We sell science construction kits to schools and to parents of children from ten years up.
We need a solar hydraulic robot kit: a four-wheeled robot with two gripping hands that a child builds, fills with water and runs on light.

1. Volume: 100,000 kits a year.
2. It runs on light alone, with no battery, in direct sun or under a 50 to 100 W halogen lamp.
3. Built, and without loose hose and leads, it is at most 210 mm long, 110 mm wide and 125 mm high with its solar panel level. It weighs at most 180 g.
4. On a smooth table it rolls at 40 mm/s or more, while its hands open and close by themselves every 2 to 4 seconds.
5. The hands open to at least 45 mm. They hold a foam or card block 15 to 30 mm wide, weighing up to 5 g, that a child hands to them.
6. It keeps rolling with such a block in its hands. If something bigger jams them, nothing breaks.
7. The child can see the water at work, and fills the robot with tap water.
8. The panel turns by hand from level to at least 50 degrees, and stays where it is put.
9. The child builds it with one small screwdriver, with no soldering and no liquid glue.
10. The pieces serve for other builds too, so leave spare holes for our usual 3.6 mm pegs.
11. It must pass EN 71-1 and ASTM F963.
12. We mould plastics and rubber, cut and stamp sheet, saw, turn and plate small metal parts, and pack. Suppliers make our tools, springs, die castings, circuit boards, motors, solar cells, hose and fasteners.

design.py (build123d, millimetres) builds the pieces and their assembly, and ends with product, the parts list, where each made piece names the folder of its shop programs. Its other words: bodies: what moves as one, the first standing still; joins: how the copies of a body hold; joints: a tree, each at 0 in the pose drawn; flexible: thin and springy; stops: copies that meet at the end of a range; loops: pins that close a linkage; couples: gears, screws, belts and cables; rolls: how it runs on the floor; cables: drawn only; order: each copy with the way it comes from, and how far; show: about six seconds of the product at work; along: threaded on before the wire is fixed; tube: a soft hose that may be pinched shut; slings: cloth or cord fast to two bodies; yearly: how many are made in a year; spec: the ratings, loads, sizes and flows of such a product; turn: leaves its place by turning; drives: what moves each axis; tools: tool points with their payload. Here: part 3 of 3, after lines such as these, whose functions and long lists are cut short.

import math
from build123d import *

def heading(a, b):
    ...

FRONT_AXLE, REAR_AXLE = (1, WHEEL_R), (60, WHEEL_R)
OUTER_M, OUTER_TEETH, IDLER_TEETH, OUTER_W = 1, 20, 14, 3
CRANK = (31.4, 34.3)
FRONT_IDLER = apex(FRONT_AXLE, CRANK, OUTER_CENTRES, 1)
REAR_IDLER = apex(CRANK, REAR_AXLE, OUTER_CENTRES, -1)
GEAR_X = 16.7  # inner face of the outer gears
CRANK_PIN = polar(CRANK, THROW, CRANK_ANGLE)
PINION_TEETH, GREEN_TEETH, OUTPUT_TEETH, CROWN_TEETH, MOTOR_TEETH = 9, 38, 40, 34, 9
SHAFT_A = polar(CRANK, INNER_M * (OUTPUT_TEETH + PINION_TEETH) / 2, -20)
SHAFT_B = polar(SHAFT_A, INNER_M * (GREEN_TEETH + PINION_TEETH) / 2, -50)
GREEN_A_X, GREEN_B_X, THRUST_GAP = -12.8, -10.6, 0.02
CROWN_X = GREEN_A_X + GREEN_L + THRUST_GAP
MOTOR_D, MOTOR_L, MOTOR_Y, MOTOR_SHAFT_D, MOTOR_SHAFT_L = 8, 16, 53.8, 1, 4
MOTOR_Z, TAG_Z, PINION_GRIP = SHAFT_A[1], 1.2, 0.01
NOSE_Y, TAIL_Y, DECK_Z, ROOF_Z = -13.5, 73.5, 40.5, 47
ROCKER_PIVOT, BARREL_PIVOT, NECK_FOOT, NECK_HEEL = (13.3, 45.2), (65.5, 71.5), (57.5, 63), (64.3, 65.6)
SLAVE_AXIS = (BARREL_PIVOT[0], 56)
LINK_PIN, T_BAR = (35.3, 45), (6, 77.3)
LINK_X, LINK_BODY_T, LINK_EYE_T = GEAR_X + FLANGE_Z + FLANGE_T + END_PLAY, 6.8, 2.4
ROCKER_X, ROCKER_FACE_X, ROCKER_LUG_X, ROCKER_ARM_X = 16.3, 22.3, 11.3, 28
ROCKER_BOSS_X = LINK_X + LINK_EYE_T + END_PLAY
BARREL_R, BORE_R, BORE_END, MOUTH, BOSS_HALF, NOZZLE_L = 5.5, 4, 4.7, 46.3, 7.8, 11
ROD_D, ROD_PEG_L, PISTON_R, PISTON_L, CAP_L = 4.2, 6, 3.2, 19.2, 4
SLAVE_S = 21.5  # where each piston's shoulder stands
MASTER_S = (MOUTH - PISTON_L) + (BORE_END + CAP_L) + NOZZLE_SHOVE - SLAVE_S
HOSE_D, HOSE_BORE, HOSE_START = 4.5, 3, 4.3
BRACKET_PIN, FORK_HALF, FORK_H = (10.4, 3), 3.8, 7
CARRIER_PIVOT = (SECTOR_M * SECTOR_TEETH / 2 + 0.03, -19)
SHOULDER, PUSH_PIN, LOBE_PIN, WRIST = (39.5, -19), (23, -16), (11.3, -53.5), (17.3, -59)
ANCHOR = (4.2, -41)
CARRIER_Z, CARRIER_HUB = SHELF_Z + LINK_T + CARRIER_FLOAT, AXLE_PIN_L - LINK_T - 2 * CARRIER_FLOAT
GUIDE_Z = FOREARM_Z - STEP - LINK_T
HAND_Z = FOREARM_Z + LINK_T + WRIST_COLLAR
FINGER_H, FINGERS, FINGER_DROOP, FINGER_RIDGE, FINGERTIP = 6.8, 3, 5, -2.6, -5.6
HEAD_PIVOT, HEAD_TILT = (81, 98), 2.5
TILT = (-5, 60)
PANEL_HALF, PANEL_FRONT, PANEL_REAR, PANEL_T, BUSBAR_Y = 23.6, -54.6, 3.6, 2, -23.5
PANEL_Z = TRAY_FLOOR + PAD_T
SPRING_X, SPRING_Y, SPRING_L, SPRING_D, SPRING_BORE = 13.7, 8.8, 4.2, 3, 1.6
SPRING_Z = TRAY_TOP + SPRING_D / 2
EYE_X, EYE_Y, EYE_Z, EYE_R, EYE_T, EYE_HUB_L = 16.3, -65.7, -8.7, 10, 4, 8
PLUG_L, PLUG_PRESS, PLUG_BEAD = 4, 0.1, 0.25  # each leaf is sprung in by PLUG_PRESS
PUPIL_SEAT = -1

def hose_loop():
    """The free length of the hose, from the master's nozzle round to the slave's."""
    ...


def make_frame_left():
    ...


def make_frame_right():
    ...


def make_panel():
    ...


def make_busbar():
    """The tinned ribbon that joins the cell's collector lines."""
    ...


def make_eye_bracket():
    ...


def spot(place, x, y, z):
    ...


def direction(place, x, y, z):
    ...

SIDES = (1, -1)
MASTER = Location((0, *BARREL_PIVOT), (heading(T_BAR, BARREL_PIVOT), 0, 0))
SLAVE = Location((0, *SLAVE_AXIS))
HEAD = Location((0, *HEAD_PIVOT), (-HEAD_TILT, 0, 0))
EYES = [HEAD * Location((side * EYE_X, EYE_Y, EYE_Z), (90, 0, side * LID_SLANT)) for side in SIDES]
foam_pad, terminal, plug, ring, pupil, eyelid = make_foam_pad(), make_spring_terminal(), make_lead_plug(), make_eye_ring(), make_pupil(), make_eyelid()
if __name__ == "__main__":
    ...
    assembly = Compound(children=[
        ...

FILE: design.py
        HEAD * Pos(0, 0, PANEL_Z) * make_panel(),  # Panel-1
        HEAD * Pos(0, BUSBAR_Y, PANEL_Z + PANEL_T) * make_busbar(),  # Busbar-1
        *[HEAD * Pos(side * SPRING_X, SPRING_Y, SPRING_Z) * terminal for side in SIDES],  # Spring terminal
        *[HEAD * Pos(side * SPRING_X, SPRING_Y + SPRING_L, SPRING_Z) * plug for side in SIDES],  # Lead plug
        HEAD * make_frame_left(),  # Frame left-1
        HEAD * make_frame_right(),  # Frame right-1
        HEAD * Pos(0, 0, EYE_Z) * make_eye_bracket(),  # Eye bracket-1
        *[place * ring for place in EYES],  # Eye ring
        *[place * Pos(0, 0, PUPIL_SEAT) * pupil for place in EYES],  # Pupil
        *[place * eyelid for place in EYES],  # Eyelid
    ])

BLUE, YELLOW, WHITE, GREY, GREEN, RED = "#0d4aa8 plastic", "#ffd200 plastic", "#f2f3f5 plastic", "#9a9c9e plastic", "#2fa84a plastic", "#c8251d plastic"
ACETAL = "acetal (POM)"
MADE = {
    ("ABS", BLUE): ["Housing left", "Housing right", "Neck left", "Neck right", "Tray", "Eye bracket", "Pupil", "Hand left", "Hand right"],
    ("ABS", YELLOW): ["Front block", "Top block", "Rear lug", "Rocker left", "Rocker right", "Master rod", "Slave rod", "Push link", "Prong",
        "Forearm left", "Forearm right", "Frame left", "Frame right", "Eye ring"],
    ("ABS", WHITE): ["Wheel", "Carrier plate", "Guide link", "Eyelid"],
    ("ABS", GREEN): ["Piston"],
    (ACETAL, WHITE): ["Output gear", "Crank gear", "Wheel gear", "End clip", "Carrier left", "Carrier right"],
    (ACETAL, YELLOW): ["Pinion", "Idler", "Link"],
    (ACETAL, GREEN): ["Green gear"],
    (ACETAL, RED): ["Crown gear"],
    (ACETAL, GREY): ["Snap pin", "Bracket", "Saddle"],
    ("PA6", GREY): ["Axle pin", "Wheel axle"],
    ("PC", "clear #0070e0 plastic"): ["Barrel"],
    ("rubber EPDM", "red rubber"): ["Piston cap"],
    ("foam", "white foam"): ["Foam pad"],
    ("mild steel S235", "zinc steel"): ["Hex shaft"],  # unleaded: a child handles it while building the kit
}
MOTOR_UNIT, PANEL_UNIT = "DC motor 8 x 16, 1.2 V 0.3 W, 9500 rpm", "solar panel 47 x 58, 1.2 V 0.36 W, with spring terminals"
X, Y, Z = [1, 0, 0], [0, 1, 0], [0, 0, 1]
WHEELS = ["front left wheel", "front right wheel", "rear left wheel", "rear right wheel"]
IDLERS = ["front left idler", "front right idler", "rear left idler", "rear right idler"]
HANDS = [(1, "left", 1), (-1, "right", 2)]
HOSE_BAR = 1.5  # with the hands held, the soft hose takes up the whole stroke at this pressure
# The crank sets both ends. At the first the fingertips are 1 mm apart, and the play of the pins lets them be pushed back to about 10;
# at the second they are 53 apart. The pistons could go 0.7 to 2.5 mm further each way
STROKE = (-4, 10.8)


def hinge(name, on, at, axis, **more):
    return {"name": name, "type": "hinge", "on": on, "moves": name, "at": [round(v, 3) for v in at], "axis": axis, **more}


def geared(follows, drive, ratio, wheel, driver):
    return {"follows": follows, "drive": drive, "ratio": ratio, "between": [wheel, driver]}


def put(copies, way, travel=30):
    return {"put": copies if isinstance(copies, list) else [copies], "from": list(way), "travel": travel}


def copies(name, *numbers):
    return [f"{name}-{n}" for n in numbers]


def cylinder_steps(n, place, rod):
    out = direction(place, 0, -1, 0)
    return [
        {"group": f"piston {n}", "steps": [{"put": [rod]}, put(f"End clip-{n}", [-v for v in out], 45), put(f"Piston-{n}", [-v for v in out]),
            put(f"Piston cap-{n}", [-v for v in out], 10)]},
        {"group": f"cylinder {n}", "steps": [{"put": [f"Barrel-{n}"]}, put(f"@piston {n}", out, 45)]},
    ]


def lead(side, finish, points):
    z = MOTOR_Z - side * TAG_Z
    start, end = [0, MOTOR_Y + MOTOR_L + 1.2, z], spot(HEAD, side * SPRING_X, SPRING_Y + SPRING_L + PLUG_L, SPRING_Z)
    return {"d": 1, "finish": finish, "through": [["frame", start, Y], ["frame", [0, TAIL_Y + 1, z], Y],
        *[["frame", at, way] for at, way in points], ["tilt", end, direction(HEAD, 0, -1, 0)]]}


UP, DOWN, LEFT, RIGHT = (0, 0, 1), (0, 0, -1), (1, 0, 0), (-1, 0, 0)
HEAD_UP, HEAD_FRONT = direction(HEAD, 0, 0, 1), direction(HEAD, 0, -1, 0)

product = {
    "name": "Solar and hydraulic robot kit, four-wheeled gripper",
    "yearly": 100000,
    "pieces": {
        **{name: {"folder": name.lower().replace(" ", "_"), "material": material, "finish": finish} for (material, finish), names in MADE.items()
            for name in names},
        "Screw": {"bought": "TAPPING 2.2x9.5"},
        "Round shaft": {"bought": "ISO2338 2x20"},
        "Motor": {"bought": MOTOR_UNIT, "material": "steel", "finish": "zinc steel", "grams": 3.2},
        "Motor shaft": {"bought": MOTOR_UNIT, "material": "steel", "finish": "steel", "grams": 0.11},
        "Panel": {"bought": PANEL_UNIT, "material": "epoxy laminate", "finish": "#3c4258 plastic", "grams": 8},
        "Busbar": {"bought": PANEL_UNIT, "material": "copper", "finish": "tin", "grams": 0.1},
        "Spring terminal": {"bought": PANEL_UNIT, "material": "spring steel", "finish": "nickel", "grams": 0.15},
        "Hose": {"bought": "TPE (SEBS) hose 3 x 4.5, 45 Shore A, 150 long", "material": "TPE", "finish": "#2f9be6 rubber", "tube": HOSE_D, "grams": 1.5},
        "Lead plug": {"bought": "slit spring pin for a 1.6 mm bore, crimp, 3 A", "material": "phosphor bronze", "finish": "tin", "flexible": True,
            "grams": 0.15},
    },
    "bodies": {
        "frame": ["Housing left-1", "Housing right-1"],
        "crank": ["Hex shaft-1", "Output gear-1", "Crank gear-1", "Crank gear-2"],
        "third gear": ["Green gear-1"], "second gear": ["Green gear-2"], "crown": ["Crown gear-1"], "motor": ["Motor shaft-1", "Pinion-1"],
        **{name: [f"Idler-{n}"] for n, name in enumerate(IDLERS, 1)},
        **{name: [f"Wheel gear-{n}", f"Wheel-{n}"] for n, name in enumerate(WHEELS, 1)},
        **{f"{hand} link": [f"Link-{n}"] for _, hand, n in HANDS},
        **{f"{hand} rocker": [f"Rocker {hand}-1"] for _, hand, _ in HANDS},
        "master barrel": ["Barrel-1", "End clip-1"],
        "master": ["Master rod-1", "Piston-1", "Piston cap-1"],
        "slave": ["Slave rod-1", "Piston-2", "Piston cap-2", "Bracket-1", "Bracket-2"],
        "push link": ["Push link-1"],
        "left carrier": ["Carrier left-1"], "right carrier": ["Carrier right-1", "Snap pin-5"],
        **{f"{hand} arm": [f"Forearm {hand}-1", f"Hand {hand}-1", f"Snap pin-{n + 2}", f"Axle pin-{n + 4}"] for _, hand, n in HANDS},
        **{f"{hand} guide": [f"Guide link-{n}"] for _, hand, n in HANDS},
        "tilt": ["Tray-1", "Panel-1", "Busbar-1", "Frame left-1", "Frame right-1", "Eye bracket-1",
            *[c for name in ("Foam pad", "Spring terminal", "Lead plug", "Eye ring", "Pupil", "Eyelid") for c in copies(name, 1, 2)]],
    },
    "joins": [
        # Both halves trap and nip these
        *[[piece, "Housing right-1", "press"] for piece in ("Front block-1", "Rear lug-1", "Motor-1")],
        *[[shaft, "Housing right-1", "press"] for shaft in copies("Round shaft", 1, 2)],
        ["Pinion-1", "Motor shaft-1", "press"], *[[gear, "Hex shaft-1", "press"] for gear in ("Output gear-1", "Crank gear-1", "Crank gear-2")],
        *[[f"Wheel-{n}", f"Wheel gear-{n}", "press"] for n in (1, 2, 3, 4)],
        *[[pin, f"Housing {hand}-1", "press"] for _, hand, n in HANDS for name in ("Wheel axle", "Axle pin") for pin in copies(name, n, n + 2)],
        *[[piece, f"Housing {hand}-1", "snap"] for _, hand, n in HANDS for piece in (*copies("Idler", n, n + 2), f"Rocker {hand}-1")],
        *[join for _, hand, n in HANDS for join in (
            [f"Link-{n}", f"Crank gear-{n}", "snap"],
            [f"End clip-{n}", f"Barrel-{n}", "snap"], [f"Piston cap-{n}", f"Piston-{n}", "snap"], [f"Bracket-{n}", "Slave rod-1", "press"],
            [f"Axle pin-{n + 6}", "Carrier plate-1", "press"],
            [f"Snap pin-{n}", "Prong-1", "press"], [f"Guide link-{n}", f"Snap pin-{n}", "snap"],
            [f"Snap pin-{n + 2}", f"Forearm {hand}-1", "press"], [f"Snap pin-{n + 2}", f"Carrier {hand}-1", "snap"],
            [f"Axle pin-{n + 4}", f"Forearm {hand}-1", "press"],
            [f"Hand {hand}-1", f"Forearm {hand}-1", "press"], [f"Neck {hand}-1", f"Housing {hand}-1", "snap"],
            ["Tray-1", f"Neck {hand}-1", "snap"],
            [f"Foam pad-{n}", "Tray-1", "glue"], ["Panel-1", f"Foam pad-{n}", "glue"],  # adhesive on both faces
            [f"Lead plug-{n}", f"Spring terminal-{n}", "snap"],
            [f"Frame {hand}-1", "Tray-1", "snap"],  # a hook in front, and two pressed pegs behind
            [f"Eye ring-{n}", "Eye bracket-1", "press"], [f"Pupil-{n}", f"Eye ring-{n}", "press"], [f"Eyelid-{n}", f"Eye ring-{n}", "press"],
        )],
        ["Piston-1", "Master rod-1", "press"], ["Piston-2", "Slave rod-1", "press"],
        ["Saddle-1", "Top block-1", "press"], ["Barrel-2", "Saddle-1", "snap"],
        ["Carrier plate-1", "Front block-1", "press"], ["Prong-1", "Carrier plate-1", "press"], ["Eye bracket-1", "Tray-1", "press"],
        ["Snap pin-5", "Carrier right-1", "press"], ["Bracket-2", "Push link-1", "snap"],
        ["Busbar-1", "Panel-1", "glue"],  # it comes soldered to the cell, under the panel's resin
        ["Hose-1", "Barrel-2", "snap"],  # stretched over the barb, and its other end over that of Barrel-1
    ],
    "joints": [
        hinge("crank", "frame", (0, *CRANK), X),
        hinge("third gear", "frame", (GREEN_A_X + 2.5, *SHAFT_A), X), hinge("second gear", "frame", (GREEN_B_X + 2.5, *SHAFT_B), X),
        hinge("crown", "frame", (CROWN_X + 4, *SHAFT_A), X),
        hinge("motor", "frame", (0, MOTOR_Y + 2, MOTOR_Z), Y),
        *[hinge(name, "frame", (side * (GEAR_X + 2), *at), X)
            for name, (at, side) in zip(IDLERS, [(at, side) for at in (FRONT_IDLER, REAR_IDLER) for side in SIDES])],
        *[hinge(name, "frame", (side * (GEAR_X + 2), *at), X)
            for name, (at, side) in zip(WHEELS, [(at, side) for at in (FRONT_AXLE, REAR_AXLE) for side in SIDES])],
        *[hinge(f"{hand} link", "crank", (side * (LINK_X + 2), *CRANK_PIN), X) for side, hand, _ in HANDS],
        *[hinge(f"{hand} rocker", "frame", (side * (ROCKER_X + 2), *ROCKER_PIVOT), X) for side, hand, _ in HANDS],
        hinge("master barrel", "frame", (0, *BARREL_PIVOT), X),
        {"name": "master", "type": "slide", "on": "master barrel", "moves": "master", "at": spot(MASTER, 0, -MOUTH / 2, 0),
            "axis": direction(MASTER, 0, -1, 0), "range": STROKE},
        {"name": "slave", "type": "slide", "on": "frame", "moves": "slave", "at": spot(SLAVE, 0, -MOUTH / 2, 0), "axis": Y, "range": STROKE},
        hinge("push link", "slave", (-BRACKET_PIN[0], BRACKET_PIN[1], SLAVE_AXIS[1]), Z),
        *[hinge(f"{hand} carrier", "frame", (side * CARRIER_PIVOT[0], CARRIER_PIVOT[1], CARRIER_Z + 2), Z) for side, hand, _ in HANDS],
        *[hinge(f"{hand} arm", f"{hand} carrier", (side * SHOULDER[0], SHOULDER[1], GUIDE_Z + 3), Z) for side, hand, _ in HANDS],
        *[hinge(f"{hand} guide", "frame", (side * ANCHOR[0], ANCHOR[1], GUIDE_Z + 2), Z) for side, hand, _ in HANDS],
        # The right neck arm's eye grips just as the left one does
        hinge("tilt", "frame", (0, *HEAD_PIVOT), [-1, 0, 0], range=TILT, holds_by=["Neck left-1", "Tray-1"]),
    ],
    "stops": [{"joint": "tilt", "at": end, "between": ["Tray-1", "Neck left-1"]} for end in TILT],
    # The links' split pins snap into the rockers, and Snap pin-5 into the push link; these three stand here and not among the joins
    "loops": [
        *[{"between": [f"{hand} link", f"{hand} rocker"], "at": [side * (ROCKER_BOSS_X + 1), *LINK_PIN], "axis": X} for side, hand, _ in HANDS],
        *[{"between": ["master", f"{hand} rocker"], "at": [side * (ROCKER_LUG_X + 2.5), *T_BAR], "axis": X} for side, hand, _ in HANDS],
        {"between": ["push link", "right carrier"], "at": [-PUSH_PIN[0], PUSH_PIN[1], SLAVE_AXIS[1]], "axis": Z},
        *[{"between": [f"{hand} guide", f"{hand} arm"], "at": [side * LOBE_PIN[0], LOBE_PIN[1], GUIDE_Z + 3], "axis": Z} for side, hand, _ in HANDS],
    ],
    "couples": [
        geared("third gear", "crank", -OUTPUT_TEETH / PINION_TEETH, "Green gear-1", "Output gear-1"),
        geared("second gear", "third gear", -GREEN_TEETH / PINION_TEETH, "Green gear-2", "Green gear-1"),
        geared("crown", "second gear", -GREEN_TEETH / PINION_TEETH, "Crown gear-1", "Green gear-2"),
        geared("motor", "crown", CROWN_TEETH / MOTOR_TEETH, "Pinion-1", "Crown gear-1"),
        *[geared(name, "crank", -OUTER_TEETH / IDLER_TEETH, f"Idler-{n}", f"Crank gear-{2 - n % 2}") for n, name in enumerate(IDLERS, 1)],
        *[geared(name, IDLERS[n - 1], -IDLER_TEETH / OUTER_TEETH, f"Wheel gear-{n}", f"Idler-{n}") for n, name in enumerate(WHEELS, 1)],
        # No cable, but a closed column of water that pushes and draws: the slave goes in as far as the master goes out
        {"follows": "slave", "drive": "master", "ratio": 1, "cable": True},
        geared("left carrier", "right carrier", -1, "Carrier left-1", "Carrier right-1"),
    ],
    # 0.15 mN m at the motor, through 299 to 1 at 65%. At a stall its winding sets the peak, 0.204 mN m. The speed is the mean over a turn, 22 rpm.
    # Where the crank's lever is longest, 9.3 mm, 1 N of work, 0.5 N of seal and water drag and the pins ask 17 mN m; the wheels ask 3 more.
    "drives": [{"joint": "crank", "by": ["Motor-1", "Motor shaft-1"], "rated": 0.029, "peak": 0.04, "speed": 132}],
    "tools": [{"on": "Hand left-1", "at": [WRIST[0] + FINGERTIP, WRIST[1] - 17, HAND_Z - 5], "payload_kg": 0.005}],
    # The crank drives all four wheels
    "rolls": {"along": [0, -1, 0], "wheels": [[name, f"Wheel-{n}"] for n, name in enumerate(WHEELS, 1)], "driven_by": WHEELS[2]},
    # One rail: the panel, 1.2 V and 0.3 A in full sun. The red lead runs from its right spring to the motor's plus tag, the black one
    # from the minus tag back to the left spring. There is no switch, board or sensor: shading the panel stops the robot.
    "cables": [
        lead(-1, "red plastic", [([-5, 96, 22.5], [-0.1, 1, 0]), ([-6, 126, 27], [0, 1, 0.3]), ([-6, 147.5, 48], [0, 0, 1]),
            ([-12, 131, 90], [-0.1, -0.8, 0.6])]),
        lead(1, "black plastic", [([3, 90, 21.5], [0.1, 1, -0.4]), ([8, 131, 16.5], [0.1, 1, 0]), ([13, 164.5, 41], [0, 0, 1]),
            ([13.7, 144, 76.5], [0, -0.68, 0.73]), ([13.7, 116, 96.5], [0, -0.9, 0.43])]),
        # No cable, but the water between the two piston caps
        {"d": 1, "finish": "clear", "through": [
            ["master", spot(MASTER, 0, CAP_L - MASTER_S, 0), direction(MASTER, 0, 1, 0)],
            *[["frame", list(hose_loop() @ (k / 12)), list(hose_loop() % (k / 12))] for k in range(13)],
            ["slave", spot(SLAVE, 0, CAP_L - SLAVE_S, 0), [0, -1, 0]]]},
    ],
    # The hose bends as the master barrel rocks, and is never taut
    "slings": [["Hose-1", "frame", "master barrel"]],
    "order": [
        {"put": ["Housing right-1"]},
        put(["Round shaft-1", "Round shaft-2", "Front block-1", "Rear lug-1"], LEFT),
        # The right crank gear's journal locates the main shaft, and its end stops the output gear.
        put(copies("Idler", 2, 4), RIGHT),
        {"group": "main shaft", "steps": [{"put": ["Crank gear-2"]}, put("Hex shaft-1", LEFT, 12)]}, put("@main shaft", RIGHT, 45),
        put("Output gear-1", LEFT, 45),
        put("Green gear-1", LEFT), put("Green gear-2", LEFT), put("Crown gear-1", LEFT), put("Top block-1", LEFT),
        # The motor comes with its leads soldered on; they are laid in their notches before the halves close
        {"group": "motor", "steps": [{"put": ["Motor-1", "Motor shaft-1"]}, put("Pinion-1", (0, -1, 0), 10)]}, put("@motor", LEFT),
        put("Housing left-1", LEFT), put(copies("Screw", 1, 2), LEFT), put(copies("Idler", 1, 3), LEFT), put("Crank gear-1", LEFT),
        put("Saddle-1", UP),
        *cylinder_steps(2, SLAVE, "Slave rod-1"), put("@cylinder 2", UP, 45), put("Axle pin-3", LEFT), put("Axle pin-4", RIGHT),
        put("Bracket-1", LEFT, 12), put("Bracket-2", RIGHT, 12),
        # The gripper is pressed together on the bench, and goes on the front block as one.
        {"group": "gripper", "steps": [
            {"put": ["Carrier plate-1"]}, put("Carrier left-1", UP, 12), put("Carrier right-1", UP, 12), put(copies("Axle pin", 7, 8), UP, 12),
            put("Snap pin-5", UP, 12), put("Prong-1", UP), put(copies("Snap pin", 1, 2), UP), put(copies("Guide link", 1, 2), UP),
            *[step for _, hand, n in HANDS for step in (
                {"group": f"{hand} arm", "steps": [{"put": [f"Forearm {hand}-1"]}, put(f"Snap pin-{n + 2}", DOWN),
                    {"put": [f"Hand {hand}-1"], "path": [[0, 0, 5], [0, -25, 0]]}]},
                put(f"@{hand} arm", UP), put(f"Axle pin-{n + 4}", DOWN, 12),
            )],
        ]},
        put("@gripper", UP),
        {**put("Push link-1", UP, 20), "turn": {"at": [-PUSH_PIN[0], PUSH_PIN[1], 0], "axis": Z, "angle": 20}},
        *[step for side, hand, n in HANDS for step in (
            put(f"Link-{n}", (side, 0, 0)), put(f"Rocker {hand}-1", (side, 0, 0)),
            put(copies("Wheel gear", n, n + 2), (side, 0, 0)), put(copies("Wheel axle", n, n + 2), (side, 0, 0)),
        )],
        *cylinder_steps(1, MASTER, "Master rod-1"),
        {**put("@cylinder 1", UP), "turn": {"at": [0, *T_BAR], "axis": X, "angle": round(90 - heading(T_BAR, BARREL_PIVOT))}},
        put("Axle pin-1", LEFT), put("Axle pin-2", RIGHT),
        # The builder fills and joins hose and barrels under water, pistons on their stops, before he mounts them
        put("Hose-1", (0, 1, 0), 20),
        put(copies("Wheel", 1, 3), LEFT), put(copies("Wheel", 2, 4), RIGHT),
        {"group": "head", "steps": [
            {"put": ["Tray-1"]}, put(copies("Foam pad", 1, 2), HEAD_UP), put(["Panel-1", "Busbar-1", *copies("Spring terminal", 1, 2)], HEAD_UP),
            put(["Frame left-1", "Frame right-1"], HEAD_UP),
            put("Eye bracket-1", direction(HEAD, 0, 0, -1)), *[put(copies(name, 1, 2), HEAD_FRONT) for name in ("Eye ring", "Pupil", "Eyelid")],
        ]},
        put("Neck left-1", LEFT), {"put": ["@head"], "path": [[-5, 0, 0], [0, 0, 40]]}, put("Neck right-1", RIGHT),
        put(copies("Lead plug", 1, 2), direction(HEAD, 0, 1, 0)),
    ],
    "show": [{"move": {"tilt": 35}, "seconds": 1}, {"move": {"crank": 720}, "seconds": 5.5, "steady": True}, {"move": {"tilt": 0}, "seconds": 1}],
    "spec": {
        "grams": 135, "volts": 1.2, "watts": 0.3,
        "work": [{"drive": "crank", "by": "motor", "out": "slave", "travel": 14.5, "newtons": 1, "rated": 29}],
        "loads": [{"in": name, "bar": HOSE_BAR} for name in ("Barrel-1", "Barrel-2", "Hose-1")],
        "flows": [{"of": "water", "bar": HOSE_BAR, "in": spot(MASTER, 0, -BORE_END - 1, 0), "out": spot(SLAVE, 0, -BORE_END - 1, 0), "bore": 1}],
    },
}
